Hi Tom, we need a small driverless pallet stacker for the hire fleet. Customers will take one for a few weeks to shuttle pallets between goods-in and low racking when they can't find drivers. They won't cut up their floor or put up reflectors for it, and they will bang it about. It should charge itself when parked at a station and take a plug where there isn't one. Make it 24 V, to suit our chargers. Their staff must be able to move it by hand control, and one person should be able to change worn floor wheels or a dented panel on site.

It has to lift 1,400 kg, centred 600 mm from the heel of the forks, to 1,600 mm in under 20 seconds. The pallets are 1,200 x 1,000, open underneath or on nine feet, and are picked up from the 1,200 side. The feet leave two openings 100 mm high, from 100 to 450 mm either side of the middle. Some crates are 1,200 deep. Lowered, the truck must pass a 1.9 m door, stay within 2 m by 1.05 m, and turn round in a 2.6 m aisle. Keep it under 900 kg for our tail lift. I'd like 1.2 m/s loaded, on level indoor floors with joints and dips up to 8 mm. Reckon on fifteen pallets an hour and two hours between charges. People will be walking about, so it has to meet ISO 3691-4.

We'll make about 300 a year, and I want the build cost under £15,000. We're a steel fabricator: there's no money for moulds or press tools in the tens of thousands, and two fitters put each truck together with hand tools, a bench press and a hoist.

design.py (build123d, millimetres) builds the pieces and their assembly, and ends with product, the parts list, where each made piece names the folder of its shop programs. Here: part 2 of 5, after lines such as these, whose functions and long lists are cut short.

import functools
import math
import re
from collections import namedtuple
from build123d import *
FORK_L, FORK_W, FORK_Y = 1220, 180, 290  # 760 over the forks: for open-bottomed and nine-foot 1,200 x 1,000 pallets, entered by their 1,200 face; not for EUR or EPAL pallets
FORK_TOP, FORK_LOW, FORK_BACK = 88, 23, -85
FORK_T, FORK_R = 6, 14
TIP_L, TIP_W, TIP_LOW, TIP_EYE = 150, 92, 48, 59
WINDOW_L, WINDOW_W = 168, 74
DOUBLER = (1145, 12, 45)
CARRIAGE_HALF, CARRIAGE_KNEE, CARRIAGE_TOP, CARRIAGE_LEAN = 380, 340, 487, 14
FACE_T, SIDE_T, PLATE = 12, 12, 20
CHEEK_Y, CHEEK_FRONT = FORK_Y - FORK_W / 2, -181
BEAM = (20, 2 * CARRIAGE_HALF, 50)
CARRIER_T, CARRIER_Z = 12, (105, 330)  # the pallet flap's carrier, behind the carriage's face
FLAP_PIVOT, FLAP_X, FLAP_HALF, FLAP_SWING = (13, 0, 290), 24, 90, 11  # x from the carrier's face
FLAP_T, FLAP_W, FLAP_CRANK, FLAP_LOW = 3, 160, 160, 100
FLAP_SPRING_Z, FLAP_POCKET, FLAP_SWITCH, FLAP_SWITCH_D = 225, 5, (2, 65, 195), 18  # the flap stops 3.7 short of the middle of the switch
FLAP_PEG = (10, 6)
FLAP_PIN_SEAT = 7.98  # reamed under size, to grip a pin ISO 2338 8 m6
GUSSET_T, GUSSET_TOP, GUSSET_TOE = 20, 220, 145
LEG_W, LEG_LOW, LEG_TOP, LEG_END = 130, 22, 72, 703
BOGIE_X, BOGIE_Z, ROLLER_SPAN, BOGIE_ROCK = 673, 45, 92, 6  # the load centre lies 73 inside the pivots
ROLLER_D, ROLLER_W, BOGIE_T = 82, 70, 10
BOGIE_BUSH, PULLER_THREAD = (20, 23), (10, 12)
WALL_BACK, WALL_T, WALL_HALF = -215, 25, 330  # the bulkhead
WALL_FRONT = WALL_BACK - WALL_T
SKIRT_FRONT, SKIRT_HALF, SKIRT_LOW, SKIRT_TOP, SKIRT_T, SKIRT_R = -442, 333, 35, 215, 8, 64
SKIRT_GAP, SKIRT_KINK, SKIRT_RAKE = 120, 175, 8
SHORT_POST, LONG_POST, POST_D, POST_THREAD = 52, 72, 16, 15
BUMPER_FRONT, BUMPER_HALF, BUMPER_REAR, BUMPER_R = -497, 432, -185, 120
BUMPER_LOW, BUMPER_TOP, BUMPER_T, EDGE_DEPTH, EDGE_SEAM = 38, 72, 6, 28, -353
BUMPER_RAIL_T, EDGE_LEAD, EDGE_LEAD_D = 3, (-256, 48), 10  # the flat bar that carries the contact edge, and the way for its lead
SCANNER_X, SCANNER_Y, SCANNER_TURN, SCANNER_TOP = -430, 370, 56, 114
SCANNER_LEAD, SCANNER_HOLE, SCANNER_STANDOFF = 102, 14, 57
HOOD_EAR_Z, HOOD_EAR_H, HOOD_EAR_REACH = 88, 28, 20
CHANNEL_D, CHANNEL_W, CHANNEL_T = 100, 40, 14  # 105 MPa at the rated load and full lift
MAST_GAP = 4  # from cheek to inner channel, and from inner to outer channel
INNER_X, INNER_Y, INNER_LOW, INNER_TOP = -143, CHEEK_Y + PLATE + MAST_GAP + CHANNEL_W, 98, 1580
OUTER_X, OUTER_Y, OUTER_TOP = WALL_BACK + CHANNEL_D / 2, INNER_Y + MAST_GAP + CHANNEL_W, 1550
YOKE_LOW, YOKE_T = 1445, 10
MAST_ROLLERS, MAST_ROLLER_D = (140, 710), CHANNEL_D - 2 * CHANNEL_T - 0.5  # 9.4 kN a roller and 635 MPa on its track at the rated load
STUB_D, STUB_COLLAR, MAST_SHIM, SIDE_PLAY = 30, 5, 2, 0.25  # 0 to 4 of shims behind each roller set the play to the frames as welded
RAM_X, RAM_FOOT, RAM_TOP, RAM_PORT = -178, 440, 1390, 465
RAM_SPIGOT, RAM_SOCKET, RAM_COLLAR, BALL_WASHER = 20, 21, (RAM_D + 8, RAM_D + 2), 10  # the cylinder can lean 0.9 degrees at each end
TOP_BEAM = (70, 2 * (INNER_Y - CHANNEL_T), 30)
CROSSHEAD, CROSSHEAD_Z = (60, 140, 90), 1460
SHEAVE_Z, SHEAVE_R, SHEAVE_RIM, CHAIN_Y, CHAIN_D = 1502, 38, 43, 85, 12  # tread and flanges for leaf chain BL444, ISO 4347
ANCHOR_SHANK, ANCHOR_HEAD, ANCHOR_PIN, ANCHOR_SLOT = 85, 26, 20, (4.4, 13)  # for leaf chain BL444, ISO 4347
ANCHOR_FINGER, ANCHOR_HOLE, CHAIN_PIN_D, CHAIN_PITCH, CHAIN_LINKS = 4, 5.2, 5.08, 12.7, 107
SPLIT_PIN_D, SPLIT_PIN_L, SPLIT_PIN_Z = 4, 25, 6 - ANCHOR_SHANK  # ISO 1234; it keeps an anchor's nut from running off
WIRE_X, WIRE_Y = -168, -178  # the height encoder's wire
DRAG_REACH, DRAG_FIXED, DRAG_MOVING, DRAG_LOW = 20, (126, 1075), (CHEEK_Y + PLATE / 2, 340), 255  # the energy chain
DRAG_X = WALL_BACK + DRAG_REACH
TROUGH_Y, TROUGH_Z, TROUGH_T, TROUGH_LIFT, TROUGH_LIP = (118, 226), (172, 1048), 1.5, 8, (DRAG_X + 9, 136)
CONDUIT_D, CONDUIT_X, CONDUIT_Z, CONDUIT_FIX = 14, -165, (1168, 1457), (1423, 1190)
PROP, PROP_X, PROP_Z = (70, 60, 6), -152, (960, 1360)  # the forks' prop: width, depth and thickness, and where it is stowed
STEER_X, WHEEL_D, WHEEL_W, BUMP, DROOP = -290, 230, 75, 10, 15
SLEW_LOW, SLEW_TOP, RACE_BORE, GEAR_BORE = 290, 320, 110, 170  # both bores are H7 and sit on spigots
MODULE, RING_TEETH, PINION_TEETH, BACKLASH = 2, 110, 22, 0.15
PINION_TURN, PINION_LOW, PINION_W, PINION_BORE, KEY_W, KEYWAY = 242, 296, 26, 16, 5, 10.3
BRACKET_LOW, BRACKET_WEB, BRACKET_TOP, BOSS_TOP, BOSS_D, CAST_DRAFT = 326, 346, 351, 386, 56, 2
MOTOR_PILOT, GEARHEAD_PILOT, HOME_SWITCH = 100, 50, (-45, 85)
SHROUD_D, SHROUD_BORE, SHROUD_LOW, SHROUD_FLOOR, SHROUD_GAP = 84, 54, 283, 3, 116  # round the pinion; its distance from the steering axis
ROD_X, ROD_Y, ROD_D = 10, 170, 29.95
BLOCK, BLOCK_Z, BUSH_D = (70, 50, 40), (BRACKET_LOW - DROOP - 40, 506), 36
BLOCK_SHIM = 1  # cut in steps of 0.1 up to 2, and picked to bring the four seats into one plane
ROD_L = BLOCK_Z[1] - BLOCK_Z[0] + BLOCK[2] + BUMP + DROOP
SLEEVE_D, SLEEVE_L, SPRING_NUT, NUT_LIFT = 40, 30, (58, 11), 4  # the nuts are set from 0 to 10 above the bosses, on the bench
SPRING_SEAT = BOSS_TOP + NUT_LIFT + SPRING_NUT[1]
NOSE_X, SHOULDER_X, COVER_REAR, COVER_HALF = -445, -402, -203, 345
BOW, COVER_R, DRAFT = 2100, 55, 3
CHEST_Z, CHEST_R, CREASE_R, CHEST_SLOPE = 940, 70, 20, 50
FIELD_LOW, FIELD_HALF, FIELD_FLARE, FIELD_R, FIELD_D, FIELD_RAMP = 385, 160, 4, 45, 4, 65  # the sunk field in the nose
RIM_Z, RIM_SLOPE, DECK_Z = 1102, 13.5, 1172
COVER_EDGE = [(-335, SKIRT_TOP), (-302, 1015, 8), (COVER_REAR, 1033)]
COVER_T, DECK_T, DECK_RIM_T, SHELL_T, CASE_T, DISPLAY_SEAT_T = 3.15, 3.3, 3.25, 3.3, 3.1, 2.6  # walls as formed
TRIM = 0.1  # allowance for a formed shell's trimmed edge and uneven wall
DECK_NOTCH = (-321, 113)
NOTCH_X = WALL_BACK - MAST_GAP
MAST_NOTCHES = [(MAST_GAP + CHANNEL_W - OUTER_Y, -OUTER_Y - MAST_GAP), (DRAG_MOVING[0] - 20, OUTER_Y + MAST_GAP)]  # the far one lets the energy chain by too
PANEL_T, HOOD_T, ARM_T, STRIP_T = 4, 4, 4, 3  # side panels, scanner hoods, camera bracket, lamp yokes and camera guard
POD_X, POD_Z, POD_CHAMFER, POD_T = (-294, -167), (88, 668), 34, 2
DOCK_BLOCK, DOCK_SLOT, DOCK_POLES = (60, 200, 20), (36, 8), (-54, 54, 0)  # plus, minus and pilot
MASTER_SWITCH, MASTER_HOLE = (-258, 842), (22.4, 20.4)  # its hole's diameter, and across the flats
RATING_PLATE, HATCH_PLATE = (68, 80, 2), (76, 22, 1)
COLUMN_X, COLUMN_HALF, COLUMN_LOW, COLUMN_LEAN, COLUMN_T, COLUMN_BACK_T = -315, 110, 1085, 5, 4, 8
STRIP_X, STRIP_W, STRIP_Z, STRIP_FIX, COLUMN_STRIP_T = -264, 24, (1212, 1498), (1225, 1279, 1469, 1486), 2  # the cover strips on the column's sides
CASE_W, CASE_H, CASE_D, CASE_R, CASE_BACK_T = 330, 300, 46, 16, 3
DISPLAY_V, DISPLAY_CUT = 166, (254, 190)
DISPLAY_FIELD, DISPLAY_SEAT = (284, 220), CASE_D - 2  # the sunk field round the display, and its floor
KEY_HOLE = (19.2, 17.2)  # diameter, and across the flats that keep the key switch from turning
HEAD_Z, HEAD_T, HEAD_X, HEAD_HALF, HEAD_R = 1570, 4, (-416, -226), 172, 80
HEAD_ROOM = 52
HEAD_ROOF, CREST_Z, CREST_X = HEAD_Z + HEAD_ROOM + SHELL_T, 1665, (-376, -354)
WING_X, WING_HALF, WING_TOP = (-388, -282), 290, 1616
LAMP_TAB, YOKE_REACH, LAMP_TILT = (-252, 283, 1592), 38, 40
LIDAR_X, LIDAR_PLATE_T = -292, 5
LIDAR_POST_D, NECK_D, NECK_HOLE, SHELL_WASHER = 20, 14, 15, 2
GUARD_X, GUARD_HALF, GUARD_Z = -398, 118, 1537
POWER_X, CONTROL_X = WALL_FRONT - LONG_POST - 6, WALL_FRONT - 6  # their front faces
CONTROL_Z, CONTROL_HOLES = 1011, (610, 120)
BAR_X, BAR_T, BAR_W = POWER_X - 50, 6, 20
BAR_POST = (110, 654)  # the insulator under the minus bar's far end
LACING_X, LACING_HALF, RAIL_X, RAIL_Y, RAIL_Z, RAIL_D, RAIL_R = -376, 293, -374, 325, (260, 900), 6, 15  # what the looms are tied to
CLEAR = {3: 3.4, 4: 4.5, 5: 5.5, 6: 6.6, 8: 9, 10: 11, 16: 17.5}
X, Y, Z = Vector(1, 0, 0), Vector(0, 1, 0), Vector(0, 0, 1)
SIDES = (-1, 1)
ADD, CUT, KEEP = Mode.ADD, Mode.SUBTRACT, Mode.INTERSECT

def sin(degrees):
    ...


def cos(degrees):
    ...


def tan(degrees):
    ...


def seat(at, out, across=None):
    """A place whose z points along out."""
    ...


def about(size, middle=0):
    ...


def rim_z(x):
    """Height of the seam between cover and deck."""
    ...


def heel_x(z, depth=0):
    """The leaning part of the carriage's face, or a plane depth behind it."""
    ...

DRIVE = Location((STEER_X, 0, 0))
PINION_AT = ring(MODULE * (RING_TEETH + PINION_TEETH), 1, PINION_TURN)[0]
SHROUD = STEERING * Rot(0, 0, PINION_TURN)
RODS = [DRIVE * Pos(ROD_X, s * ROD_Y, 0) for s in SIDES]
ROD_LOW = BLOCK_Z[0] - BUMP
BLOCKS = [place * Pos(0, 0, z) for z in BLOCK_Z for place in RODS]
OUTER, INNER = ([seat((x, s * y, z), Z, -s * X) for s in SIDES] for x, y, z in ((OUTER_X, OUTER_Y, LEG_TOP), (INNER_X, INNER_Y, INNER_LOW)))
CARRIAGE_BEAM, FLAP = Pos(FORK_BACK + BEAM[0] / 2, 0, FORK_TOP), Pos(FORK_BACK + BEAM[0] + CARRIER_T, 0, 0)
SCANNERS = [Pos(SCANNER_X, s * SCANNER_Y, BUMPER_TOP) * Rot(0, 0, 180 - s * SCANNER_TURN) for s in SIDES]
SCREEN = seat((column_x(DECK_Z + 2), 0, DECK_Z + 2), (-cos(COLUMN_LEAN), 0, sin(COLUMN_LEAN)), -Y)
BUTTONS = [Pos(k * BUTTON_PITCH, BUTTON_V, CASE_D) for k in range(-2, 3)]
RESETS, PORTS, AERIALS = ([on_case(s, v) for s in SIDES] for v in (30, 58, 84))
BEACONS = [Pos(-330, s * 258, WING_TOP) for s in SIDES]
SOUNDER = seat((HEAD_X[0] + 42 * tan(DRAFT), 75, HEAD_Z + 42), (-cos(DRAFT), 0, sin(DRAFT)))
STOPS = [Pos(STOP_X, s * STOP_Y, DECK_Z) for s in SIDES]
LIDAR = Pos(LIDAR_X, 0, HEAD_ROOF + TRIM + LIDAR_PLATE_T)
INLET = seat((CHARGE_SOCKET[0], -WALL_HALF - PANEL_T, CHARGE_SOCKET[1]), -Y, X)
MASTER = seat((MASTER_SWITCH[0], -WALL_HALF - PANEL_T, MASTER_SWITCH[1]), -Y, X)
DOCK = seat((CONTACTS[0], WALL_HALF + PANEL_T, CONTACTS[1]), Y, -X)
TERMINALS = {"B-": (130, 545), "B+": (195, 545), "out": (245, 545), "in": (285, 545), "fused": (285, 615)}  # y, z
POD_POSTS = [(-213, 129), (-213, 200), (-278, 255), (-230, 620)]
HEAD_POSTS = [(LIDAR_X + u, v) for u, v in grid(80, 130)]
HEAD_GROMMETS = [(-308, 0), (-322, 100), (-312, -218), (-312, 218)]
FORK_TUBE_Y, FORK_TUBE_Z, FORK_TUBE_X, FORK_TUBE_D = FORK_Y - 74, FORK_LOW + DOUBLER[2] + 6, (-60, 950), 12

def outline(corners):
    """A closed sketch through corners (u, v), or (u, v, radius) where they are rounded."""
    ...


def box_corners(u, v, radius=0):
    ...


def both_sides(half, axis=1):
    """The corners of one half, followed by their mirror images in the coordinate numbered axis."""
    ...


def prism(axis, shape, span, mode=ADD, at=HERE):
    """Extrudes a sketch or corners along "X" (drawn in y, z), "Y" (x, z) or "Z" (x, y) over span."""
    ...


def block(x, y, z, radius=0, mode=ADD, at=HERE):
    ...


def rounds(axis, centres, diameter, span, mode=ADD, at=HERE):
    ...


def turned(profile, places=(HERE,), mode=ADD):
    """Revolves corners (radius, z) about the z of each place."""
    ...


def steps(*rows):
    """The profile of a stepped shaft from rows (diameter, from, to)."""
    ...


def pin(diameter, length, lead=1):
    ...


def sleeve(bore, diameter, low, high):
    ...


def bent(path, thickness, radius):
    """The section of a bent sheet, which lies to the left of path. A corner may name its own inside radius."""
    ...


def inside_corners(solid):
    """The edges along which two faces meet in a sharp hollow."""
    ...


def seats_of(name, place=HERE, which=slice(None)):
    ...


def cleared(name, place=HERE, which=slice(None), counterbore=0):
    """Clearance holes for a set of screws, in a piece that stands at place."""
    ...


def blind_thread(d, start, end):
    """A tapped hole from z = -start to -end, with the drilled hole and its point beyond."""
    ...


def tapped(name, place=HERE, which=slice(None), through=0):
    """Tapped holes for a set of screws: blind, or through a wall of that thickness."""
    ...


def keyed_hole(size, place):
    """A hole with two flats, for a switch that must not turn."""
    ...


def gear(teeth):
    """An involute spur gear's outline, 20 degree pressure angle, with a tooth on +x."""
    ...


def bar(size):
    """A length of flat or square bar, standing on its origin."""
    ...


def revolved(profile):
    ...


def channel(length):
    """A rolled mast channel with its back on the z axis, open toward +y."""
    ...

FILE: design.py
def make_far_outer_channel():
    with BuildPart() as upright:
        channel(OUTER_TOP - LEG_TOP)
        tapped("Prop screw", OUTER[1], through=CHANNEL_T)
    return upright.part


def make_near_outer_channel():
    with BuildPart() as upright:
        channel(OUTER_TOP - LEG_TOP)
        tapped("Mast screw", OUTER[0], through=CHANNEL_T)
        tapped("Conduit screw", OUTER[0], through=CHANNEL_T)
    return upright.part


def inner_channel(k):
    with BuildPart() as upright:
        channel(INNER_TOP - INNER_LOW)
        rounds("Y", [(SIDES[k] * (INNER_X - OUTER_X), z - INNER_LOW) for z in MAST_ROLLERS], 25, (0, CHANNEL_T), CUT)
        cleared("Beam screw", INNER[k])
    return upright.part


def make_near_inner_channel():
    return inner_channel(0)


def make_far_inner_channel():
    return inner_channel(1)


def make_mast_yoke():
    """The outer mast's top cross member; it bows round the sheaves."""
    with BuildPart() as yoke:
        prism("Z", bent(both_sides([(-177, OUTER_Y + YOKE_T), (WALL_FRONT, OUTER_Y + YOKE_T)]), YOKE_T, 12), (YOKE_LOW, OUTER_TOP))
        cleared("Yoke screw")
    return yoke.part


def make_mast_foot():
    (front, rear), inside = about(CHANNEL_D, INNER_X), INNER_Y - CHANNEL_W
    tie = about(34, INNER_X + 21)
    half = [(tie[1], inside, 10), (rear, inside), (rear, INNER_Y), (front, INNER_Y), (front, inside), (tie[0], inside, 10)]
    with BuildPart() as foot:
        prism("Z", both_sides(half), (INNER_LOW - PLATE, INNER_LOW))
    return foot.part


def make_top_beam():
    with BuildPart() as beam:
        add(bar(TOP_BEAM))
        tapped("Beam screw", Pos(INNER_X, 0, INNER_TOP - TOP_BEAM[2]))
    return beam.part


def make_crosshead():
    socket = RAM_SOCKET / 2
    with BuildPart() as head:
        add(bar(CROSSHEAD))
        rounds("Y", [(0, SHEAVE_Z - CROSSHEAD_Z)], 25, about(CROSSHEAD[1]), CUT)
        turned([(0, 0), (socket, 0), (socket, 20), (0, 20 + socket / tan(59))], mode=CUT)
        rounds("X", [(0, 10)], 8, (0, CROSSHEAD[0] / 2), CUT)
    return head.part


SHEAVE_AXLE, AXLE_THREAD = pin(24.99, 2 * CHAIN_Y + 29.6), 18
SHEAVE = [(23.49, -13.5), (24.49, -14.5), (SHEAVE_RIM - 1, -14.5), (SHEAVE_RIM, -13.5), (SHEAVE_RIM, -10.5), (SHEAVE_R - CHAIN_D / 2, -10.5, 1.5)]
ROLLER_STUB = [(0, -11), (11.45, -11), (12.45, -10), (12.45, 0), (20, 0), (20, STUB_COLLAR), (STUB_D / 2 + 0.008, STUB_COLLAR), (STUB_D / 2 + 0.008, 22), (STUB_D / 2 - 1, 23), (0, 23)]
ANCHOR = [(0, -ANCHOR_SHANK), (6.5, -ANCHOR_SHANK), (8, 1.5 - ANCHOR_SHANK), (8, 0), (14, 0), (14, ANCHOR_HEAD - 1), (13, ANCHOR_HEAD), (0, ANCHOR_HEAD)]


def make_sheave_axle():
    with BuildPart() as axle:
        turned(SHEAVE_AXLE)
        turned(blind_thread(10, 0, AXLE_THREAD), [seat((0, 0, 0), -Z), Pos(0, 0, SHEAVE_AXLE[-1][1])], CUT)
    return axle.part


def make_sheave():
    return revolved(both_sides(SHEAVE))  # hardened tread, and a ground seat for a roller bearing 25 x 47


def make_roller_stub():
    return revolved(ROLLER_STUB)  # its roller is kept between the shims on this shoulder and the channel's web


def make_end_washer():
    return revolved(sleeve(CLEAR[10], 52, 0, 6))  # wide enough to keep a sheave on its bearing


def make_chain_anchor():
    with BuildPart() as anchor:
        turned(ANCHOR)
        for s in SIDES:
            block(about(30), about(ANCHOR_SLOT[0], s * (ANCHOR_FINGER + ANCHOR_SLOT[0]) / 2), (ANCHOR_HEAD - ANCHOR_SLOT[1], ANCHOR_HEAD), mode=CUT)
        rounds("Y", [(0, ANCHOR_PIN)], ANCHOR_HOLE, about(30), CUT)
        rounds("X", [(0, SPLIT_PIN_Z)], SPLIT_PIN_D, about(30), CUT)
    return anchor.part


def make_chain_trough():
    """The energy chain's loop glides on its back, which hides the guide blocks' screws. Its lip keeps the hanging leg in, and its far edge stands on the bulkhead."""
    (near, far), back = TROUGH_Y, WALL_BACK + TROUGH_LIFT + TROUGH_T
    with BuildPart() as trough:
        prism("Z", bent([TROUGH_LIP, (TROUGH_LIP[0], near), (back, near), (back, far), (WALL_BACK, far)], TROUGH_T, TROUGH_T), TROUGH_Z)
        cleared("Trough screw")
    return trough.part


def make_fork_prop():
    """It stands between a leg and the raised, empty fork while rollers are changed. Otherwise it is stowed on the far outer channel."""
    wide, deep, thick = PROP
    front, rear = about(wide, PROP_X)
    with BuildPart() as prop:
        prism("Z", bent([(front, OUTER_Y + deep), (front, OUTER_Y), (rear, OUTER_Y), (rear, OUTER_Y + deep)], thick, thick), PROP_Z)
        cleared("Prop screw")
    return prop.part


# Carriage and forks: one weldment


def make_fork():
    with BuildPart() as fork:
        prism("X", bent(both_sides([(FORK_W / 2, FORK_LOW), (FORK_W / 2, FORK_TOP)], 0), FORK_T, FORK_R), (FORK_BACK, FORK_L - TIP_L))
        block(about(WINDOW_L, BOGIE_X), about(WINDOW_W), (FORK_TOP - FORK_T, FORK_TOP), 14, CUT)
    return fork.part


def make_fork_doubler():
    """Welded along a web over its whole length; the pair more than doubles the fork's strength."""
    return bar(DOUBLER)


def make_fork_tube():
    """It guards the tip sensor's cable."""
    return revolved(sleeve(FORK_TUBE_D - 2, FORK_TUBE_D, 0, FORK_TUBE_X[1] - FORK_TUBE_X[0]))


def tip_body(inset, low=0):
    with BuildPart() as body:
        prism("Z", both_sides([(0, FORK_W / 2 - inset), (40 - inset * tan(9.5), FORK_W / 2 - inset, 200 - inset), (TIP_L - inset, TIP_W / 2 - inset * tan(35.5), 36 - inset)]), (low, FORK_TOP - inset))
        fillet([e for e in body.edges().group_by(Axis.Z)[-1] if e.center().X > 0], FORK_R + FORK_T - inset)
    return body.part


TIP_SLOPE = [(-10, -10), (-10, FORK_LOW), (30, FORK_LOW), (TIP_L - 10, TIP_LOW), (TIP_L + 10, TIP_LOW), (TIP_L + 10, -10)]


def make_fork_tip():
    with BuildPart() as tip:
        add(tip_body(0))
        add(tip_body(FORK_T), mode=CUT)
        prism("Y", TIP_SLOPE, about(200), CUT)
        rounds("X", [(0, TIP_EYE)], 12, (TIP_L - 10, TIP_L), CUT)  # M12 x 1 for the tip sensor
    return tip.part


def make_carriage_face():
    edge = CARRIAGE_TOP
    with BuildPart() as face:
        prism("Y", bent([(0, FORK_TOP), (0, CARRIAGE_KNEE), (heel_x(edge), edge)], FACE_T, 36), about(2 * CARRIAGE_HALF))
        prism("X", box_corners(about(FLAP_W + 8), (0, FLAP_CRANK + FLAP_T + 5), 6), (-FACE_T, 0), CUT)  # for the flap's foot
    return face.part


def make_carriage_top():
    span, rear, front, lug = (CARRIAGE_TOP, CARRIAGE_TOP + PLATE), round(heel_x(CARRIAGE_TOP)) + 1, -105, RAM_X + SHEAVE_R - 20
    far, near = ((s * (INNER_Y - CHANNEL_W / 2), CHANNEL_W / 2 + MAST_GAP, INNER_X + CHANNEL_D / 2 + 7) for s in (1, -1))
    bays = (far, (CHAIN_Y, 24, lug), (-CHAIN_Y, 24, lug), (WIRE_Y, 12, WIRE_X - 11), near, (-324, 26, -84))
    lugs = [c for y, half, x in bays for c in ((front, y + half, 8), (x, y + half, 10), (x, y - half, 10), (front, y - half, 8))]
    with BuildPart() as top:
        prism("Z", [(rear, -CARRIAGE_HALF), (rear, CARRIAGE_HALF), (front, CARRIAGE_HALF), *lugs, (front, -CARRIAGE_HALF)], span)
        rounds("Z", [(RAM_X + SHEAVE_R, s * CHAIN_Y) for s in SIDES], CLEAR[16], span, CUT)
        rounds("Z", [(WIRE_X, WIRE_Y)], 6, span, CUT)
    return top.part


def make_carriage_side():
    top = CARRIAGE_TOP + PLATE
    with BuildPart() as side:
        prism("Y", [(FORK_BACK, 28), (2, 28), (2, CARRIAGE_KNEE + 8, 40), (-34, top, 14), (-105, top), (-105, 470), (FORK_BACK, 350, 60)], about(SIDE_T))
    return side.part


def make_heel_gusset():
    """It ties a fork's inner web to the carriage's beam and face, as the side plate does the outer web."""
    beam_x, beam_z = FORK_BACK + BEAM[0], FORK_TOP + BEAM[2]
    with BuildPart() as gusset:
        prism("Y", [(FORK_BACK, 28), (GUSSET_TOE, 28), (GUSSET_TOE, 66), (30, FORK_TOP), (-FACE_T, FORK_TOP), (-FACE_T, GUSSET_TOP), (-FACE_T - 15, GUSSET_TOP), (beam_x, beam_z), (beam_x, FORK_TOP), (FORK_BACK, FORK_TOP)], about(GUSSET_T))
    return gusset.part


def make_carriage_beam():
    with BuildPart() as beam:
        add(bar(BEAM))
        cleared("Carrier screw", CARRIAGE_BEAM)
    return beam.part


def make_carriage_cheek():
    beam_x, beam_z = FORK_BACK + BEAM[0], FORK_TOP + BEAM[2]
    recess = [(x, DRAG_MOVING[1] + z) for x, z in ((CHEEK_FRONT, 34), (DRAG_X + DRAG_REACH, 26), (DRAG_X + DRAG_REACH, -26), (CHEEK_FRONT, -34))]
    corners = [(beam_x, FORK_TOP), (-FACE_T, FORK_TOP), (-FACE_T, CARRIAGE_KNEE - 10), *((heel_x(z, FACE_T), z) for z in (CARRIAGE_KNEE + 10, CARRIAGE_TOP))]
    ear = MAST_ROLLERS[1] + 32
    corners += [(-105, CARRIAGE_TOP), (-105, CARRIAGE_TOP + PLATE), (INNER_X + 30, ear, 15), (CHEEK_FRONT, ear, 15)]
    corners += [*recess, (CHEEK_FRONT, 112, 15), (FORK_BACK - 0.5, 112), (FORK_BACK - 0.5, beam_z), (beam_x, beam_z)]
    with BuildPart() as cheek:
        prism("Y", corners, about(PLATE))
        rounds("Y", [(INNER_X, z) for z in MAST_ROLLERS], 25, about(PLATE), CUT)
        tapped("Chain end screw", Pos(0, DRAG_MOVING[0], 0), slice(2, 4))
    return cheek.part


def make_flap_carrier():
    with BuildPart() as carrier:
        prism("X", box_corners(about(2 * FLAP_HALF), CARRIER_Z, 6), (-CARRIER_T, 0))
        rounds("X", [FLAP_SWITCH[1:]], FLAP_SWITCH_D, (-CARRIER_T, 0), CUT)
        turned([(0, 0), (7, 0), (7, -FLAP_POCKET), (0, -FLAP_POCKET - 7 / tan(59))], [seat((0, 0, FLAP_SPRING_Z), X)], CUT)
        tapped("Carrier screw", FLAP, through=CARRIER_T)
    return carrier.part


def make_flap_lug():
    with BuildPart() as lug:
        prism("Y", [(-FLAP_PIVOT[0], -16), (9, -9, 7), (9, 9, 7), (-FLAP_PIVOT[0], 16)], about(8))
        rounds("Y", [(0, 0)], FLAP_PIN_SEAT, about(8), CUT)
    return lug.part


def make_pallet_flap():
    """It hangs behind the carriage's face, and only its cranked foot stands out. The pallet pushes the foot in flush and then bears on the face.
    The switch trips 7 before that; the top lip stops the flap on its way out."""
    face, crank, (x, _, z) = FLAP_X + FLAP_T, FLAP_CRANK + FLAP_T, FLAP_PIVOT
    reach = -1 - FLAP.position.X - x
    foot = [(x + reach / cos(FLAP_SWING) + (z - high) * tan(FLAP_SWING), high) for high in (FLAP_LOW, crank)]
    with BuildPart() as flap:
        prism("Y", bent([*foot, (face, crank), (face, z + 36), (0, z + 36)], FLAP_T, FLAP_T), about(FLAP_W))
        prism("Z", bent(both_sides([(4, -FLAP_HALF), (face, -FLAP_HALF)]), FLAP_T, FLAP_T), about(26, z))
        rounds("Y", [(x, z)], 8.2, about(2 * FLAP_HALF), CUT)
    return flap.part


def make_flap_peg():
    return revolved(steps((FLAP_PEG[0], 0, FLAP_PEG[1])))  # seats the flap's spring


# Bogies

ROLLER_AXLE = pin(19.99, ROLLER_W + 2 + 2 * BOGIE_T)
JOURNAL_R = BOGIE_BUSH[0] / 2 - 0.025
BOGIE_PIN = [(0, -2.5), (14.5, -2.5), (15, -2), (15, 0), (12.52, 0), (12.52, 18), (12, 18.5), (JOURNAL_R, 18.5), (JOURNAL_R, 28.5), (JOURNAL_R - 0.5, 29), (0, 29)]


def make_bogie_plate():
    axles = [(s * ROLLER_SPAN / 2, ROLLER_D / 2) for s in SIDES]
    with BuildPart() as plate:
        prism("Y", box_corners(about(ROLLER_SPAN + 40), (LEG_LOW, 66), 14), about(BOGIE_T))
        rounds("Y", axles, 20, about(BOGIE_T), CUT)
        rounds("Y", [(0, BOGIE_Z)], BOGIE_BUSH[1], about(BOGIE_T), CUT)
        rounds("Z", [(x, 0) for x, _ in axles], 5, (ROLLER_D / 2, 66), CUT)
    return plate.part


def make_roller_axle():
    return revolved(ROLLER_AXLE)


def make_bogie_pin():
    """Pressed into the leg up to its head and locked by a set screw. A puller in its thread draws it when the rollers are changed."""
    with BuildPart() as pivot:
        turned(BOGIE_PIN)
        turned(blind_thread(PULLER_THREAD[0], 0, PULLER_THREAD[1]), [seat((0, 0, BOGIE_PIN[0][1]), -Z)], CUT)
    return pivot.part


# Drive suspension and steering

BRACKET_PLAN = [(42, 202, 30), (-22, 202, 30), (-28, 135, 40), (-90, 100, 40), (-116, -160, 45), (-10, -202, 30), (42, -202, 30), (42, -100, 15), (94, -72, 25), (94, 72, 25), (42, 100, 15)]
BRACKET_PAD = [(73, 73, 14), (-26, 73, 5), (-26, 102, 14), (-73, 102, 25), (-73, -62, 20), (-106, -92, 30), (-106, -161, 43), (-17, -161, 43), (-17, -73, 5), (73, -73, 14)]
RIB_X, RIB_Y, RIB_T, GATE_FLAT = 18, 84, 14, 91.5
GUIDE_ROD = pin(ROD_D, ROD_L)
BUSH_LAND = about(16, BLOCK[2] / 2)
BUSH_OUTSIDE = [(BUSH_D / 2 - 0.5, 0), (BUSH_D / 2 + 0.02, 1), (BUSH_D / 2 + 0.02, BLOCK[2] - 1), (BUSH_D / 2 - 0.5, BLOCK[2])]
BUSH_BORE = [(15.55, BLOCK[2]), (15.07, BUSH_LAND[1]), (15.07, BUSH_LAND[0]), (15.55, 0)]
BLOCK_BACK = WALL_FRONT - STEER_X - ROD_X - BLOCK_SHIM


def bracket_casting(stock=0):
    """The ring bracket without its holes; stock lies on the faces that are milled."""
    with BuildPart() as casting:
        extrude(Pos(0, 0, BRACKET_LOW - 3) * outline(BRACKET_PLAN), BRACKET_WEB - BRACKET_LOW + 3, taper=CAST_DRAFT)
        extrude(Pos(0, 0, BRACKET_WEB) * outline(BRACKET_PAD), BRACKET_TOP - BRACKET_WEB + stock, taper=CAST_DRAFT)
        for s in SIDES:
            extrude(Pos(ROD_X, s * ROD_Y, BRACKET_WEB) * Face(Wire.make_circle(BOSS_D / 2)), BOSS_TOP - BRACKET_WEB + stock, taper=CAST_DRAFT)
            rib = ((BRACKET_WEB, RIB_T, RIB_Y), (BOSS_TOP - 5, RIB_T - 3, 140))
            loft([Pos(0, 0, z) * outline(box_corners(about(t, RIB_X), sorted((s * y, s * (ROD_Y - 5))))) for z, t, y in rib])
        split(bisect_by=Plane.XY.offset(BRACKET_LOW - stock))
        fillet(inside_corners(casting.part), 2.5)
    return casting.part


def make_ring_bracket():
    span = (BRACKET_LOW, BOSS_TOP)
    with BuildPart() as bracket:
        add(bracket_casting())
        block((GATE_FLAT, 100), about(200), span, mode=CUT)
        rounds("Z", [(0, 0)], MOTOR_PILOT, span, CUT)
        rounds("Z", [PINION_AT], GEARHEAD_PILOT, span, CUT)
        rounds("Z", [(ROD_X, s * ROD_Y) for s in SIDES], ROD_D - 0.04, span, CUT)
        rounds("Z", [HOME_SWITCH], 12, span, CUT)
        cleared("Slewing screw", DRIVE, counterbore=10)
        tapped("Motor screw", DRIVE, through=BRACKET_TOP - BRACKET_LOW)
        tapped("Gearhead screw", DRIVE)
        tapped("Shroud screw", DRIVE)
    return bracket.part


def make_guide_rod():
    with BuildPart() as rod:
        turned(GUIDE_ROD)
        tapped("Rod screw", RODS[0] * Pos(0, 0, ROD_LOW), slice(0, None, 2))
    return rod.part


def guide_blank(stock=0):
    """The guide block without its holes; stock lies on the back, which is milled."""
    with BuildPart() as blank:
        block((BLOCK_BACK + BLOCK_SHIM - BLOCK[0], BLOCK_BACK + stock), about(BLOCK[1]), (0, BLOCK[2]))
    return blank.part


def make_guide_block():
    with BuildPart() as support:
        add(guide_blank())
        rounds("Z", [(0, 0)], BUSH_D, (0, BLOCK[2]), CUT)
        tapped("Block screw", BLOCKS[0], slice(2))
    return support.part


def make_block_shim():
    """It slides over the slackened screws."""
    span = (BLOCK_BACK, BLOCK_BACK + BLOCK_SHIM)
    with BuildPart() as shim:
        prism("X", box_corners(about(BLOCK[1]), (0, BLOCK[2]), 2), span)
        for screw in seats_of("Block screw", BLOCKS[0], slice(2)):
            prism("X", box_corners(about(CLEAR[10], screw.position.Y), (-10, screw.position.Z + CLEAR[10] / 2), 5), span, CUT)
    return shim.part


def make_guide_bush():
    """Its bore flares from a short land, so that the rod may lean 9 mrad in it; the flares hold grease."""
    return revolved(BUSH_OUTSIDE + BUSH_BORE)  # pressed in with retaining compound; 0.15 of play is left after pressing


RING_SEAT, RING_SPIGOT, RING_BORE = MOTOR_PILOT / 2 + 0.03, RACE_BORE / 2 - 0.015, 45
CENTRING_RING = [(RING_BORE, 12), (RING_SEAT - 0.5, 12), (RING_SEAT, 10.5), (RING_SEAT, 2), (RING_SEAT - 0.5, 2), (RING_SEAT - 0.5, 0), (RING_SPIGOT, 0), (RING_SPIGOT, -7), (RING_SPIGOT - 1, -8), (RING_BORE, -8)]
SLEEVE_BORE = ROD_D / 2 + 0.05
SPRING_SLEEVE = [(SLEEVE_D / 2 - 1, SLEEVE_L), (SLEEVE_D / 2, SLEEVE_L - 1), (SLEEVE_D / 2, 1), (SLEEVE_D / 2 - 1, 0), (SLEEVE_BORE + 0.5, 0), (SLEEVE_BORE, 0.5), (SLEEVE_BORE, SLEEVE_L - 0.5), (SLEEVE_BORE + 0.5, SLEEVE_L)]


def make_centring_ring():
    """Pressed into the motor's pilot bore from below, up to its shoulder. It is the spigot of the slewing bearing's inner ring."""
    return revolved(CENTRING_RING)


def make_spring_sleeve():
    """It stands on the bracket's boss and carries the spring's adjusting nut on M40 x 1.5; retaining compound keeps it from turning on the rod."""
    return revolved(SPRING_SLEEVE)


# 23 N/mm and 1,430 N each. The wheel carries 3.5 kN, and 3.05 with a tyre worn by 5 in a dip of 5; the casters keep 3.2 kN at the rated load.
DRIVE_SPRING = {"wire": 7, "outer": 56, "active_coils": 9, "free_length": 167, "fitted_length": BLOCK_Z[1] - SPRING_SEAT}
FLAP_SPRING = {"wire": 1.2, "outer": 13, "active_coils": 7, "free_length": 39, "fitted_length": FLAP_X + FLAP_POCKET}


def coil(spring):
    return revolved(sleeve(spring["outer"] - 2 * spring["wire"], spring["outer"], 0, spring["fitted_length"]))


def make_drive_spring():
    return coil(DRIVE_SPRING)


def make_flap_spring():
    return coil(FLAP_SPRING)

def make_steering_pinion():
    with BuildPart() as pinion:
        extrude(gear(PINION_TEETH), PINION_W, dir=Z)
        rounds("Z", [(0, 0)], PINION_BORE, (0, PINION_W), CUT)
        block((0, KEYWAY), about(KEY_W), (0, PINION_W), mode=CUT)  # keyway to DIN 6885
    return pinion.part


def make_pinion_washer():
    return revolved(sleeve(CLEAR[5], 24, 0, 3))


def make_pinion_shroud():
    """It covers the pinion and both nips of its mesh."""
    span = (SHROUD_LOW, BRACKET_LOW)
    with BuildPart() as shroud:
        rounds("Z", [(0, 0)], SHROUD_D, span)
        rounds("Z", [(0, 0)], SHROUD_BORE, (SHROUD_LOW + SHROUD_FLOOR, BRACKET_LOW), CUT)
        block((-SHROUD_D, SHROUD_GAP - math.hypot(*PINION_AT)), about(SHROUD_D), span, mode=CUT)
        cleared("Shroud screw", SHROUD, counterbore=6)
    return shroud.part


# Covers


def cover_plan(front, inset=0, rear=COVER_REAR):
    """The cover seen from above: a bowed front, round corners and flanks that widen by the draft."""
    bow, r = BOW - inset, COVER_R - inset
    hub, out, along = Vector(front + bow, 0), Vector(-sin(DRAFT), cos(DRAFT)), Vector(cos(DRAFT), sin(DRAFT))
    across = out.dot(Vector(COVER_REAR, COVER_HALF) - hub) - COVER_R
    centre = hub + out * across - along * math.sqrt((bow - r) ** 2 - across**2)
    ahead = (centre - hub).normalized()
    a, m, b = centre + ahead * r, centre + (ahead + out).normalized() * r, centre + out * r
    end = b + along * ((rear - b.X) / along.X)
    a2, m2, b2, end2 = (Vector(p.X, -p.Y) for p in (a, m, b, end))
    with BuildSketch() as plan:
        with BuildLine():
            ThreePointArc(a, (front, 0), a2)
            ThreePointArc(a2, m2, b2)
            Polyline(b2, end2, end, b)
            ThreePointArc(b, m, a)
        make_face()
    return plan.face()


def nose_field(inset):
    """What the sunk field takes from the nose. It widens upward and runs out in the chest."""
    sections = []
    for x in (NOSE_X - 1, NOSE_X + 22):
        grow = (NOSE_X + FIELD_D - x) * tan(FIELD_RAMP) + inset / cos(FIELD_RAMP)
        half = [(FIELD_HALF + grow / cos(FIELD_FLARE) + (z - FIELD_LOW) * tan(FIELD_FLARE), z, r) for z, r in ((FIELD_LOW - grow, FIELD_R + grow), (RIM_Z, 0))]
        sections.append(Plane.YZ.offset(x) * outline(both_sides(half, 0)))
    with BuildPart() as field:
        loft(sections, ruled=True)
        prism("Z", cover_plan(NOSE_X + FIELD_D + inset, inset), (SKIRT_TOP, DECK_Z), CUT)
    return field.part


def cover_body(inset, rear=COVER_REAR, low=SKIRT_TOP + TRIM, high=DECK_Z):
    """The solid under the red cover's face: upright nose, round chest, crease and shoulder."""
    rise = (SHOULDER_X - NOSE_X - (CHEST_R + CREASE_R) * (1 - cos(CHEST_SLOPE))) / tan(CHEST_SLOPE)
    crease_z = CHEST_Z + (CHEST_R + CREASE_R) * sin(CHEST_SLOPE) + rise
    turns = [CHEST_SLOPE * k / 4 for k in range(5)]
    chest = [(NOSE_X + CHEST_R - (CHEST_R - inset) * cos(t), CHEST_Z + (CHEST_R - inset) * sin(t)) for t in turns]
    crease = [(SHOULDER_X - CREASE_R + (CREASE_R + inset) * cos(t), crease_z - (CREASE_R + inset) * sin(t)) for t in reversed(turns)]
    with BuildPart() as body:
        for rows in ([(NOSE_X + inset, low), chest[0]], chest, [chest[-1], crease[0]], crease, [crease[-1], (SHOULDER_X + inset, high)]):
            loft([Pos(0, 0, z) * cover_plan(x, inset, rear) for x, z in rows])
        add(nose_field(inset), mode=CUT)
    return body.part


def above_rim():
    return [(x, rim_z(x)) for x in (-460, -180)] + [(-180, 1250), (-460, 1250)]


def make_nose_cover():
    with BuildPart() as cover:
        add(cover_body(0))
        add(cover_body(COVER_T, COVER_REAR + 10, SKIRT_TOP - 10, DECK_Z + 10), mode=CUT)
        prism("Y", above_rim(), about(800), CUT)
        prism("Y", [*COVER_EDGE, (-180, COVER_EDGE[-1][1]), (-180, 200), (COVER_EDGE[0][0], 200)], about(800), CUT)
        cleared("Cover screw")
    return cover.part


def make_cover_hook():
    """Cemented inside the cover's lower edge; it drops in behind the skirt."""
    with BuildPart() as hook:
        prism("Y", [(1, 0), (60, 0), (60, -8), (20, -24), (-14, -24), (-14, -14), (-6, -9), (1, -9)], about(12))
    return hook.part


def deck_body(inset, low=RIM_Z - 10):
    """The solid under the deck's face: an upright rim, sloping front and flanks, and a flat top."""
    with BuildPart() as roof:
        block((-430, -100), about(740), (1000, DECK_Z - inset))
        slopes = [((-352, 0, DECK_Z), (-sin(47), 0, cos(47)))] + [((-350, s * 250, DECK_Z), (-0.23, s * 0.38, 1)) for s in SIDES]
        for point, normal in slopes:
            split(bisect_by=Plane(point, z_dir=normal).offset(-inset), keep=Keep.BOTTOM)
        fillet([e for e in roof.edges() if e.center().Z > 1100 and abs(e.center().Y) < 360 and -425 < e.center().X < -105], 20 - inset)
    rim = min(inset, DECK_RIM_T) - 2
    with BuildPart() as body:
        extrude(Pos(0, 0, low) * cover_plan(SHOULDER_X + rim, rim, -150), 100, dir=Z, taper=DRAFT)
        add(roof.part, mode=KEEP)
        walls = [f for f in body.faces() if abs(f.normal_at().Z) < 0.1 and f.normal_at().X < 0.9]
        tops = [e for f in body.faces() if f.normal_at().Z > 0.1 for e in f.edges()]
        fillet([e for f in walls for e in f.edges() if e in tops], 9 - inset)
    return body.part


def make_deck():
    with BuildPart() as deck:
        add(deck_body(0))
        add(deck_body(DECK_T), mode=CUT)
        prism("Y", above_rim(), about(800), KEEP)
        block((COVER_REAR, 0), about(800), (1000, 1250), mode=CUT)
        block((DECK_NOTCH[0], -100), about(2 * DECK_NOTCH[1]), (1000, 1250), 6, CUT)
        for span in MAST_NOTCHES:
            block((NOTCH_X, -100), span, (1000, 1250), 6, CUT)
        turned(steps((22.5, -10, 1)), STOPS, CUT)
        cleared("Deck screw")
    return deck.part


def drafted(corners, low, high, edge):
    """A block with drafted walls and a rounded top edge."""
    with BuildPart() as body:
        extrude(Pos(0, 0, low) * outline(corners), high - low, taper=DRAFT)
        if edge:
            fillet(body.edges().group_by(Axis.Z)[-1], edge)
    return body.part


def case_body(inset, skirt=0):
    grow, spread = skirt * tan(DRAFT) - inset, inset * tan(22.5)
    field = box_corners(about(DISPLAY_FIELD[0] + 2 * spread), about(DISPLAY_FIELD[1] + 2 * spread, DISPLAY_V), 12 + spread)
    with BuildPart() as body:
        add(drafted(box_corners(about(CASE_W + 2 * grow), (-grow, CASE_H + grow), CASE_R + grow), CASE_BACK_T - skirt, CASE_D - inset, 8 - inset))
        extrude(Pos(0, 0, DISPLAY_SEAT - min(inset, DISPLAY_SEAT_T)) * outline(field), CASE_D - DISPLAY_SEAT + 1, taper=-45, mode=CUT)
    return body.part


def make_screen_housing():
    with BuildPart() as case:
        add(case_body(0, -TRIM))
        add(case_body(CASE_T, 1), mode=CUT)
        block(about(DISPLAY_CUT[0]), about(DISPLAY_CUT[1], DISPLAY_V), (30, 60), 6, CUT)
        keyed_hole(KEY_HOLE, BUTTONS[0])
        turned(steps((19.25, -6, 1)), BUTTONS[1:] + RESETS + PORTS, CUT)
        turned(steps((10.2, -6, 1)), AERIALS, CUT)
    return case.part


def make_screen_back():
    with BuildPart() as back:
        block(about(CASE_W), (0, CASE_H), (0, CASE_BACK_T), CASE_R)
        block(about(150), (12, 150), (0, CASE_BACK_T), 10, CUT)  # cable way
        cleared("Back plate screw", SCREEN)
        cleared("Display screw", SCREEN)
    return back.part


def head_body(inset, skirt=0):
    """The solid under the head shell's face: a crest in front of the lidar, and a wing to each side."""
    grow, low = skirt * tan(DRAFT) - inset, HEAD_Z - skirt
    ridge = [(-200, HEAD_ROOF), (CREST_X[1], HEAD_ROOF), (CREST_X[0], CREST_Z), (-440, CREST_Z)]
    front, crown, foot, rear = (c[:2] for c in bent(ridge, inset, 0)[4:])
    with BuildPart() as body:
        add(drafted(both_sides([(HEAD_X[1] + grow, HEAD_HALF + grow, 20 + grow), (HEAD_X[0] - grow, HEAD_HALF + grow, HEAD_R + grow)]), low, CREST_Z + 10, 0))
        prism("Y", [front, (*crown, 16 - inset), (*foot, 8 + inset), rear, (-200, 1500), (-440, 1500)], about(500), KEEP)
        tops = [e for f in body.faces() if f.normal_at().Z > 0.1 for e in f.edges()]
        fillet([e for f in body.faces() if abs(f.normal_at().Z) < 0.1 for e in f.edges() if e in tops], 8 - inset)
        add(drafted(box_corners((WING_X[0] - grow, WING_X[1] + grow), about(2 * (WING_HALF + grow)), 14 + grow), low, WING_TOP - inset, 8 - inset))
        fillet(inside_corners(body.part), 3 + inset)
    return body.part


def make_head_shell():
    with BuildPart() as shell:
        add(head_body(0, -TRIM))
        add(head_body(SHELL_T, 1), mode=CUT)
        turned(steps((22.5, -6, 1)), [*BEACONS, SOUNDER, LIDAR * Pos(30, 0, -LIDAR_PLATE_T)], CUT)
        rounds("Z", HEAD_POSTS, NECK_HOLE, (HEAD_Z, HEAD_ROOF + 1), CUT)
    return shell.part


def side_panel(side):
    span = (side * WALL_HALF, side * (WALL_HALF + PANEL_T))
    prism("Y", [(-345, SKIRT_TOP + 1), (WALL_FRONT + 2, SKIRT_TOP + 1, 3), (WALL_FRONT + 2, 95), (COVER_REAR, 95), (COVER_REAR, 1045), (-322, 1045)], span)
    cleared("Panel screw")
    return span


def make_near_panel():
    with BuildPart() as panel:
        span = side_panel(-1)
        block(about(53), about(31), (-PANEL_T, 0), 2, CUT, INLET)
        keyed_hole(MASTER_HOLE, MASTER)
        tapped("Inlet screw", through=PANEL_T)
        tapped("Converter screw", through=PANEL_T)
    return panel.part


def badge(size):
    with BuildPart() as plate:
        block(about(size[0]), about(size[1]), (0, size[2]), 3)
    return plate.part


def make_rating_plate():
    return badge(RATING_PLATE)


def make_hatch_plate():
    return badge(HATCH_PLATE)


def make_far_panel():
    with BuildPart() as panel:
        side_panel(1)
        block(about(40), about(2 * DOCK_POLES[1] + 48), (-PANEL_T, 0), 8, CUT, DOCK)
        tapped("Dock screw", through=PANEL_T)
    return panel.part


def make_pod():
    """A folded box with a chamfered top. Its face lies on z = 0, and its rear wall reaches in to the mast."""
    (x0, x1), (z0, z1), bend, relief = POD_X, POD_Z, 2 * POD_T, 1
    corners = [(x0 + bend, z0), (x1 - bend, z0), (x1 - bend, z1 - POD_CHAMFER), (x1 - POD_CHAMFER, z1 - bend), (x0 + POD_CHAMFER, z1 - bend), (x0 + bend, z1 - POD_CHAMFER)]
    depths = [SHORT_POST + WALL_HALF + PANEL_T - OUTER_Y - 3] + [SHORT_POST] * 4
    with BuildPart() as pod:
        prism("Z", corners, (0, POD_T))
        for a, b, depth in zip(corners[1:], corners[2:] + corners[:1], depths):
            edge = Vector(*b) - Vector(*a)
            wall = bent([(-bend, 0.5 - depth), (-bend, POD_T), (0, POD_T)], -POD_T, 2 * POD_T)
            prism("X", wall, (relief, edge.length - relief), at=seat((*a, 0), Z, edge))
        rounds("Z", POD_POSTS, CLEAR[6], (0, POD_T), CUT)
    return pod.part


def make_hatch():
    with BuildPart() as hatch:
        prism("X", box_corners(about(320), (BUMPER_TOP + 4, SKIRT_TOP - 2), 5), (SKIRT_FRONT - 4, SKIRT_FRONT))
        cleared("Hatch screw")
    return hatch.part


# Bumper and scanner hoods


def skirt_line(out=0):
    """Kink and corner of the skirt's outer face, or of a line that runs out from it."""
    kink = (SKIRT_FRONT - out, SKIRT_KINK + out * tan(SKIRT_RAKE / 2))
    return [kink, (kink[0] + (SKIRT_HALF + out - kink[1]) * tan(SKIRT_RAKE), SKIRT_HALF + out, SKIRT_R + SKIRT_T + out)]


def make_bumper_plate():
    leg = FORK_Y + LEG_W / 2 + 2
    half = [(BUMPER_FRONT, BUMPER_HALF, BUMPER_R), (BUMPER_REAR, BUMPER_HALF), (BUMPER_REAR, leg), (WALL_FRONT - 8, leg), (WALL_FRONT - 8, SKIRT_HALF + 2)]
    with BuildPart() as plate:
        prism("Z", both_sides(half + skirt_line(2)[::-1]), (BUMPER_TOP - BUMPER_T, BUMPER_TOP))
        cleared("Bumper screw")
        tapped("Hood screw", through=BUMPER_T)
    return plate.part


def bumper_line(out=0):
    return both_sides([(BUMPER_REAR, BUMPER_HALF + out), (BUMPER_FRONT - out, BUMPER_HALF + out)])


def make_bumper_rail():
    with BuildPart() as rail:
        prism("Z", bent(bumper_line(), BUMPER_RAIL_T, BUMPER_R - BUMPER_RAIL_T), (BUMPER_LOW, BUMPER_TOP - BUMPER_T))
        rounds("Y", [EDGE_LEAD], EDGE_LEAD_D, (-BUMPER_HALF, BUMPER_RAIL_T - BUMPER_HALF), CUT)
    return rail.part


def make_contact_edge():
    """Three lengths of hollow rubber switching profile, plugged end to end."""
    with BuildPart() as edge:  # drawn as one solid
        prism("Z", bent(bumper_line(EDGE_DEPTH), EDGE_DEPTH, BUMPER_R), (BUMPER_LOW, BUMPER_TOP))
        inner = outline(bent(bumper_line(1), 2, BUMPER_R - 1))
        rims = [e for e in edge.edges() if e.bounding_box().size.Z < 1 and (Pos(0, 0, e.center().Z) * inner).distance_to(e) > 1]
        fillet(rims, 13)
        for s in SIDES:
            block(about(4, EDGE_SEAM), (s * (BUMPER_HALF + 8), s * 480), (0, 100), mode=CUT)
    return edge.part


def make_scanner_hood():
    back = -30 - HOOD_T
    with BuildPart() as hood:
        prism("Y", bent([(32, SCANNER_TOP + HOOD_T + 1), (back, SCANNER_TOP + HOOD_T + 1), (back, 0), (14, 0)], HOOD_T, HOOD_T), about(66))
        block((-14, 14), about(106), (0, HOOD_T), 6)
        for s in SIDES:
            block((back, back + HOOD_T), (s * 24, s * 40), about(HOOD_EAR_H + 2 * HOOD_T, HOOD_EAR_Z), mode=CUT)  # bend reliefs
        prism("Z", bent(both_sides([(HOOD_EAR_REACH, -back), (back, -back)]), HOOD_T, HOOD_T), about(HOOD_EAR_H, HOOD_EAR_Z))
        rounds("X", [(0, SCANNER_LEAD)], SCANNER_HOLE, (back, back + HOOD_T), CUT)
        cleared("Hood screw", SCANNERS[0], slice(2))
        cleared("Scanner screw", SCANNERS[0], slice(4))
    return hood.part


# Column and head


def make_column():
    """A channel that leans back; its sides are cut to meet the upright back plate."""
    with BuildPart() as column:
        section = bent(both_sides([(COLUMN_HALF, -100), (COLUMN_HALF, 0)], 0), COLUMN_T, COLUMN_T)
        prism("Y", section, (-25, 420), at=SCREEN)
        block((-400, WALL_FRONT - COLUMN_BACK_T), about(300), (1000, HEAD_Z - HEAD_T), mode=KEEP)
        block(about(300), ((HEAD_Z - HEAD_T - SCREEN.position.Z) / cos(COLUMN_LEAN), 420), (-3 * COLUMN_T, 0), mode=CUT, at=SCREEN)
        block(about(150), (12, 150), (-COLUMN_T, 0), 10, CUT, SCREEN)  # cable way
        prism("Y", box_corners(about(12, STRIP_X + 2), (STRIP_FIX[1] + 20, STRIP_FIX[2] - 20), 5), about(300), CUT)  # the cable ties are reached through these slots
        for name in ("Back plate screw", "Strip screw"):
            tapped(name, through=COLUMN_T)
    return column.part


def make_column_strip():
    with BuildPart() as strip:
        prism("Y", box_corners(about(STRIP_W, STRIP_X), STRIP_Z, 4), about(COLUMN_STRIP_T))
        rounds("Y", [(STRIP_X, z) for z in STRIP_FIX], CLEAR[4], about(COLUMN_STRIP_T), CUT)
    return strip.part


def make_column_back():
    with BuildPart() as back:
        block((WALL_FRONT - COLUMN_BACK_T, WALL_FRONT), about(2 * COLUMN_HALF), (COLUMN_LOW, HEAD_Z - HEAD_T))
        tapped("Column screw", through=COLUMN_BACK_T)
        tapped("Yoke screw", through=COLUMN_BACK_T)
    return back.part


def make_head_plate():
    low, (tab_x, tab_y, tab_z) = HEAD_Z - HEAD_T, LAMP_TAB
    half = [(HEAD_X[0], HEAD_HALF - 32, 30), (WING_X[0], HEAD_HALF - 6), (WING_X[0], WING_HALF, 14), (WING_X[1], WING_HALF, 14), (WING_X[1], 240), (tab_x - 18, 240), (tab_x + 18, 240), (HEAD_X[1], HEAD_HALF)]
    with BuildPart() as plate:
        prism("Z", both_sides(half), (low, HEAD_Z))
        prism("X", bent(both_sides([(-tab_y, tab_z + 12), (-tab_y, low)], 0), HEAD_T, HEAD_T), about(36, tab_x))
        block((-278, -250), about(100), (low, HEAD_Z), 8, CUT)  # cable ways
        rounds("Z", HEAD_GROMMETS, 16, (low, HEAD_Z), CUT)
        tapped("Guard screw", through=HEAD_T)
        tapped("Lamp yoke screw", through=HEAD_T)
    return plate.part


LIDAR_POST = pin(LIDAR_POST_D, HEAD_ROOM - SHELL_WASHER, 0.5)[:-1] + steps((NECK_D, HEAD_ROOM - SHELL_WASHER, HEAD_ROOM + SHELL_T + TRIM))[1:]


def make_lidar_post():
    """Its neck passes through the head shell and carries the lidar's plate, metal to metal. The shell rides on a rubber washer on its shoulder."""
    with BuildPart() as part:
        turned(LIDAR_POST)
        turned(blind_thread(6, 0, POST_THREAD), [Pos(0, 0, LIDAR_POST[-1][1])], CUT)
    return part.part


def make_lidar_plate():
    with BuildPart() as plate:
        block(about(104), about(152), (-LIDAR_PLATE_T, 0), 12)
        rounds("Z", [(30, 0)], 22, (-LIDAR_PLATE_T, 0), CUT)  # the lidar's plug stands in it
        cleared("Head screw", LIDAR)
        cleared("Lidar screw", LIDAR)
    return plate.part


def make_camera_guard():
    top = HEAD_Z - HEAD_T - STRIP_T
    with BuildPart() as guard:
        prism("X", bent(both_sides([(-GUARD_HALF - 22, top), (-GUARD_HALF, top), (-GUARD_HALF, GUARD_Z)], 0), STRIP_T, STRIP_T), about(28, GUARD_X))
        cleared("Guard screw")
        cleared("Head camera screw")
    return guard.part


def make_lamp_yoke():
    with BuildPart() as yoke:
        prism("X", bent(both_sides([(-22 - STRIP_T, YOKE_REACH + 9), (-22 - STRIP_T, 0)], 0), STRIP_T, STRIP_T), about(20))
        fillet(yoke.edges().filter_by(Axis.Y).group_by(Axis.Z)[-1], 8)
        rounds("Y", [(0, YOKE_REACH)], CLEAR[4], about(60), CUT)
        rounds("Z", [(0, 0)], CLEAR[4], (0, STRIP_T), CUT)
    return yoke.part


def make_camera_bracket():
    with BuildPart() as bracket:
        prism("Y", [(-141, 1455, 4), (-104, 1455, 4), (-104, 1520), (-92, 1535), (-92, 1612, 10), (-128, 1612, 10), (-141, 1535)], (-OUTER_Y - ARM_T, -OUTER_Y))
        cleared("Mast screw")
        cleared("Mast camera screw")
    return bracket.part


def make_conduit_bush():
    """It keeps the camera's lead off the tube's cut edge."""
    shank = CONDUIT_D / 2 - 0.96
    return revolved([(5, -8), (shank, -8), (shank, 0), (CONDUIT_D / 2, 0), (CONDUIT_D / 2, 2), (5, 2, 1.5)])


def make_conduit():
    return revolved(sleeve(CONDUIT_D - 2, CONDUIT_D, 0, CONDUIT_Z[1] - CONDUIT_Z[0]))


def make_conduit_bracket():
    with BuildPart() as bracket:
        web = -OUTER_Y
        prism("Z", bent([(-114, web), (CONDUIT_X + 7, web), (CONDUIT_X + 7, web - 14), (CONDUIT_X - 28, web - 14)], 2, 2), about(20, CONDUIT_FIX[0]))
        cleared("Conduit screw", which=slice(2))
    return bracket.part


# Equipment plates, copper bars, charging contacts and the vehicle board


def make_power_plate():
    with BuildPart() as plate:  # also the traction controller's heat sink
        prism("X", box_corners((98, 316), (390, 693), 5), (POWER_X, POWER_X + 6))
        cleared("Power plate screw")
        tapped("Controller screw", through=6)
        tapped("Switchgear screw", through=6)
        rounds("X", [BAR_POST], 6, (POWER_X, POWER_X + 6), CUT)
    return plate.part


def make_control_plate():
    with BuildPart() as plate:
        prism("X", box_corners(about(630), about(140, CONTROL_Z), 5), (CONTROL_X, WALL_FRONT))
        cleared("Control plate screw")
        cleared("Lacing screw")
        tapped("Module screw", through=6)
        tapped("Board screw", through=6)
    return plate.part


def make_lacing_bar():
    path = both_sides([(CONTROL_X, -CONTROL_HOLES[0] / 2 - 9), (CONTROL_X, -LACING_HALF), (LACING_X, -LACING_HALF)])
    with BuildPart() as strip:
        prism("Z", bent(path, 2, 2), about(14, CONTROL_Z - CONTROL_HOLES[1] / 2))
        cleared("Lacing screw")
    return strip.part


MINUS_STUDS = [(TERMINALS["B-"][0], z) for z in (578, 606, 634, 662)]
BRANCH_FUSES = [(TERMINALS["B+"][0], 592), (TERMINALS["B+"][0], 622), (TERMINALS["in"][0], 580), (TERMINALS["in"][0] - 32, 580)]


def copper_bar(corners, terminals, taps, thread_d=6, posts=()):
    span = (BAR_X - BAR_T, BAR_X)
    with BuildPart() as part:
        prism("X", corners, span)
        rounds("X", [TERMINALS[t] for t in terminals], CLEAR[8], span, CUT)
        rounds("X", taps, thread_d, span, CUT)
        rounds("X", posts, CLEAR[6], span, CUT)
    return part.part


def make_minus_bar():
    """The controller's terminal holds one end, and an insulator under its tab the other."""
    (y, z), (end, tab), half = TERMINALS["B-"], BAR_POST, BAR_W / 2
    corners = box_corners(about(BAR_W, y), (z - 12, MINUS_STUDS[-1][1] + 12), 4)
    corners += [(y - half, tab + half, 4), (end - half, tab + half, 4), (end - half, tab - half, 4), (y - half, tab - half, 4)]
    return copper_bar(corners, ["B-"], MINUS_STUDS, 8, [BAR_POST])


def make_plus_bar():
    (y, z), end, half, top = TERMINALS["B+"], TERMINALS["out"][0] + 12, BAR_W / 2, BRANCH_FUSES[1][1] + 12
    corners = [(y - half, z - half, 4), (end, z - half, 4), (end, z + half, 4), (y + half, z + half, 4), (y + half, top, 4), (y - half, top, 4)]
    return copper_bar(corners, ["B+", "out"], BRANCH_FUSES[:2])


def make_link_bar():
    (y, z), (end, arm), half = TERMINALS["in"], BRANCH_FUSES[3], BAR_W / 2
    corners = box_corners(about(BAR_W, y), (z - 12, TERMINALS["fused"][1] + 12), 4)
    corners += [(y - half, arm + half, 4), (end - 12, arm + half, 4), (end - 12, arm - half, 4), (y - half, arm - half, 4)]
    return copper_bar(corners, ["in", "fused"], BRANCH_FUSES[2:])


def make_dock_block():
    """Each contact lies in a slot that keeps it from turning, 2 below the ribs on either side."""
    thick = DOCK_BLOCK[2]
    with BuildPart() as insulator:
        block(about(DOCK_BLOCK[0]), about(DOCK_BLOCK[1]), (0, thick), 6)
        for v in DOCK_POLES:
            block(about(DOCK_BLOCK[0]), about(DOCK_SLOT[0], v), (thick - DOCK_SLOT[1], thick), mode=CUT)
        rounds("Z", [(0, v) for v in DOCK_POLES], CLEAR[8], (0, thick), CUT)
        cleared("Dock screw", DOCK, counterbore=thick)
    return insulator.part


CHARGE_CONTACT, CONTACT_FLATS = [(0, -34), (3, -34), (4, -33), (4, 0), (21, 0), (21, 3), (17, 6), (0, 6)], DOCK_SLOT[0] - 0.2
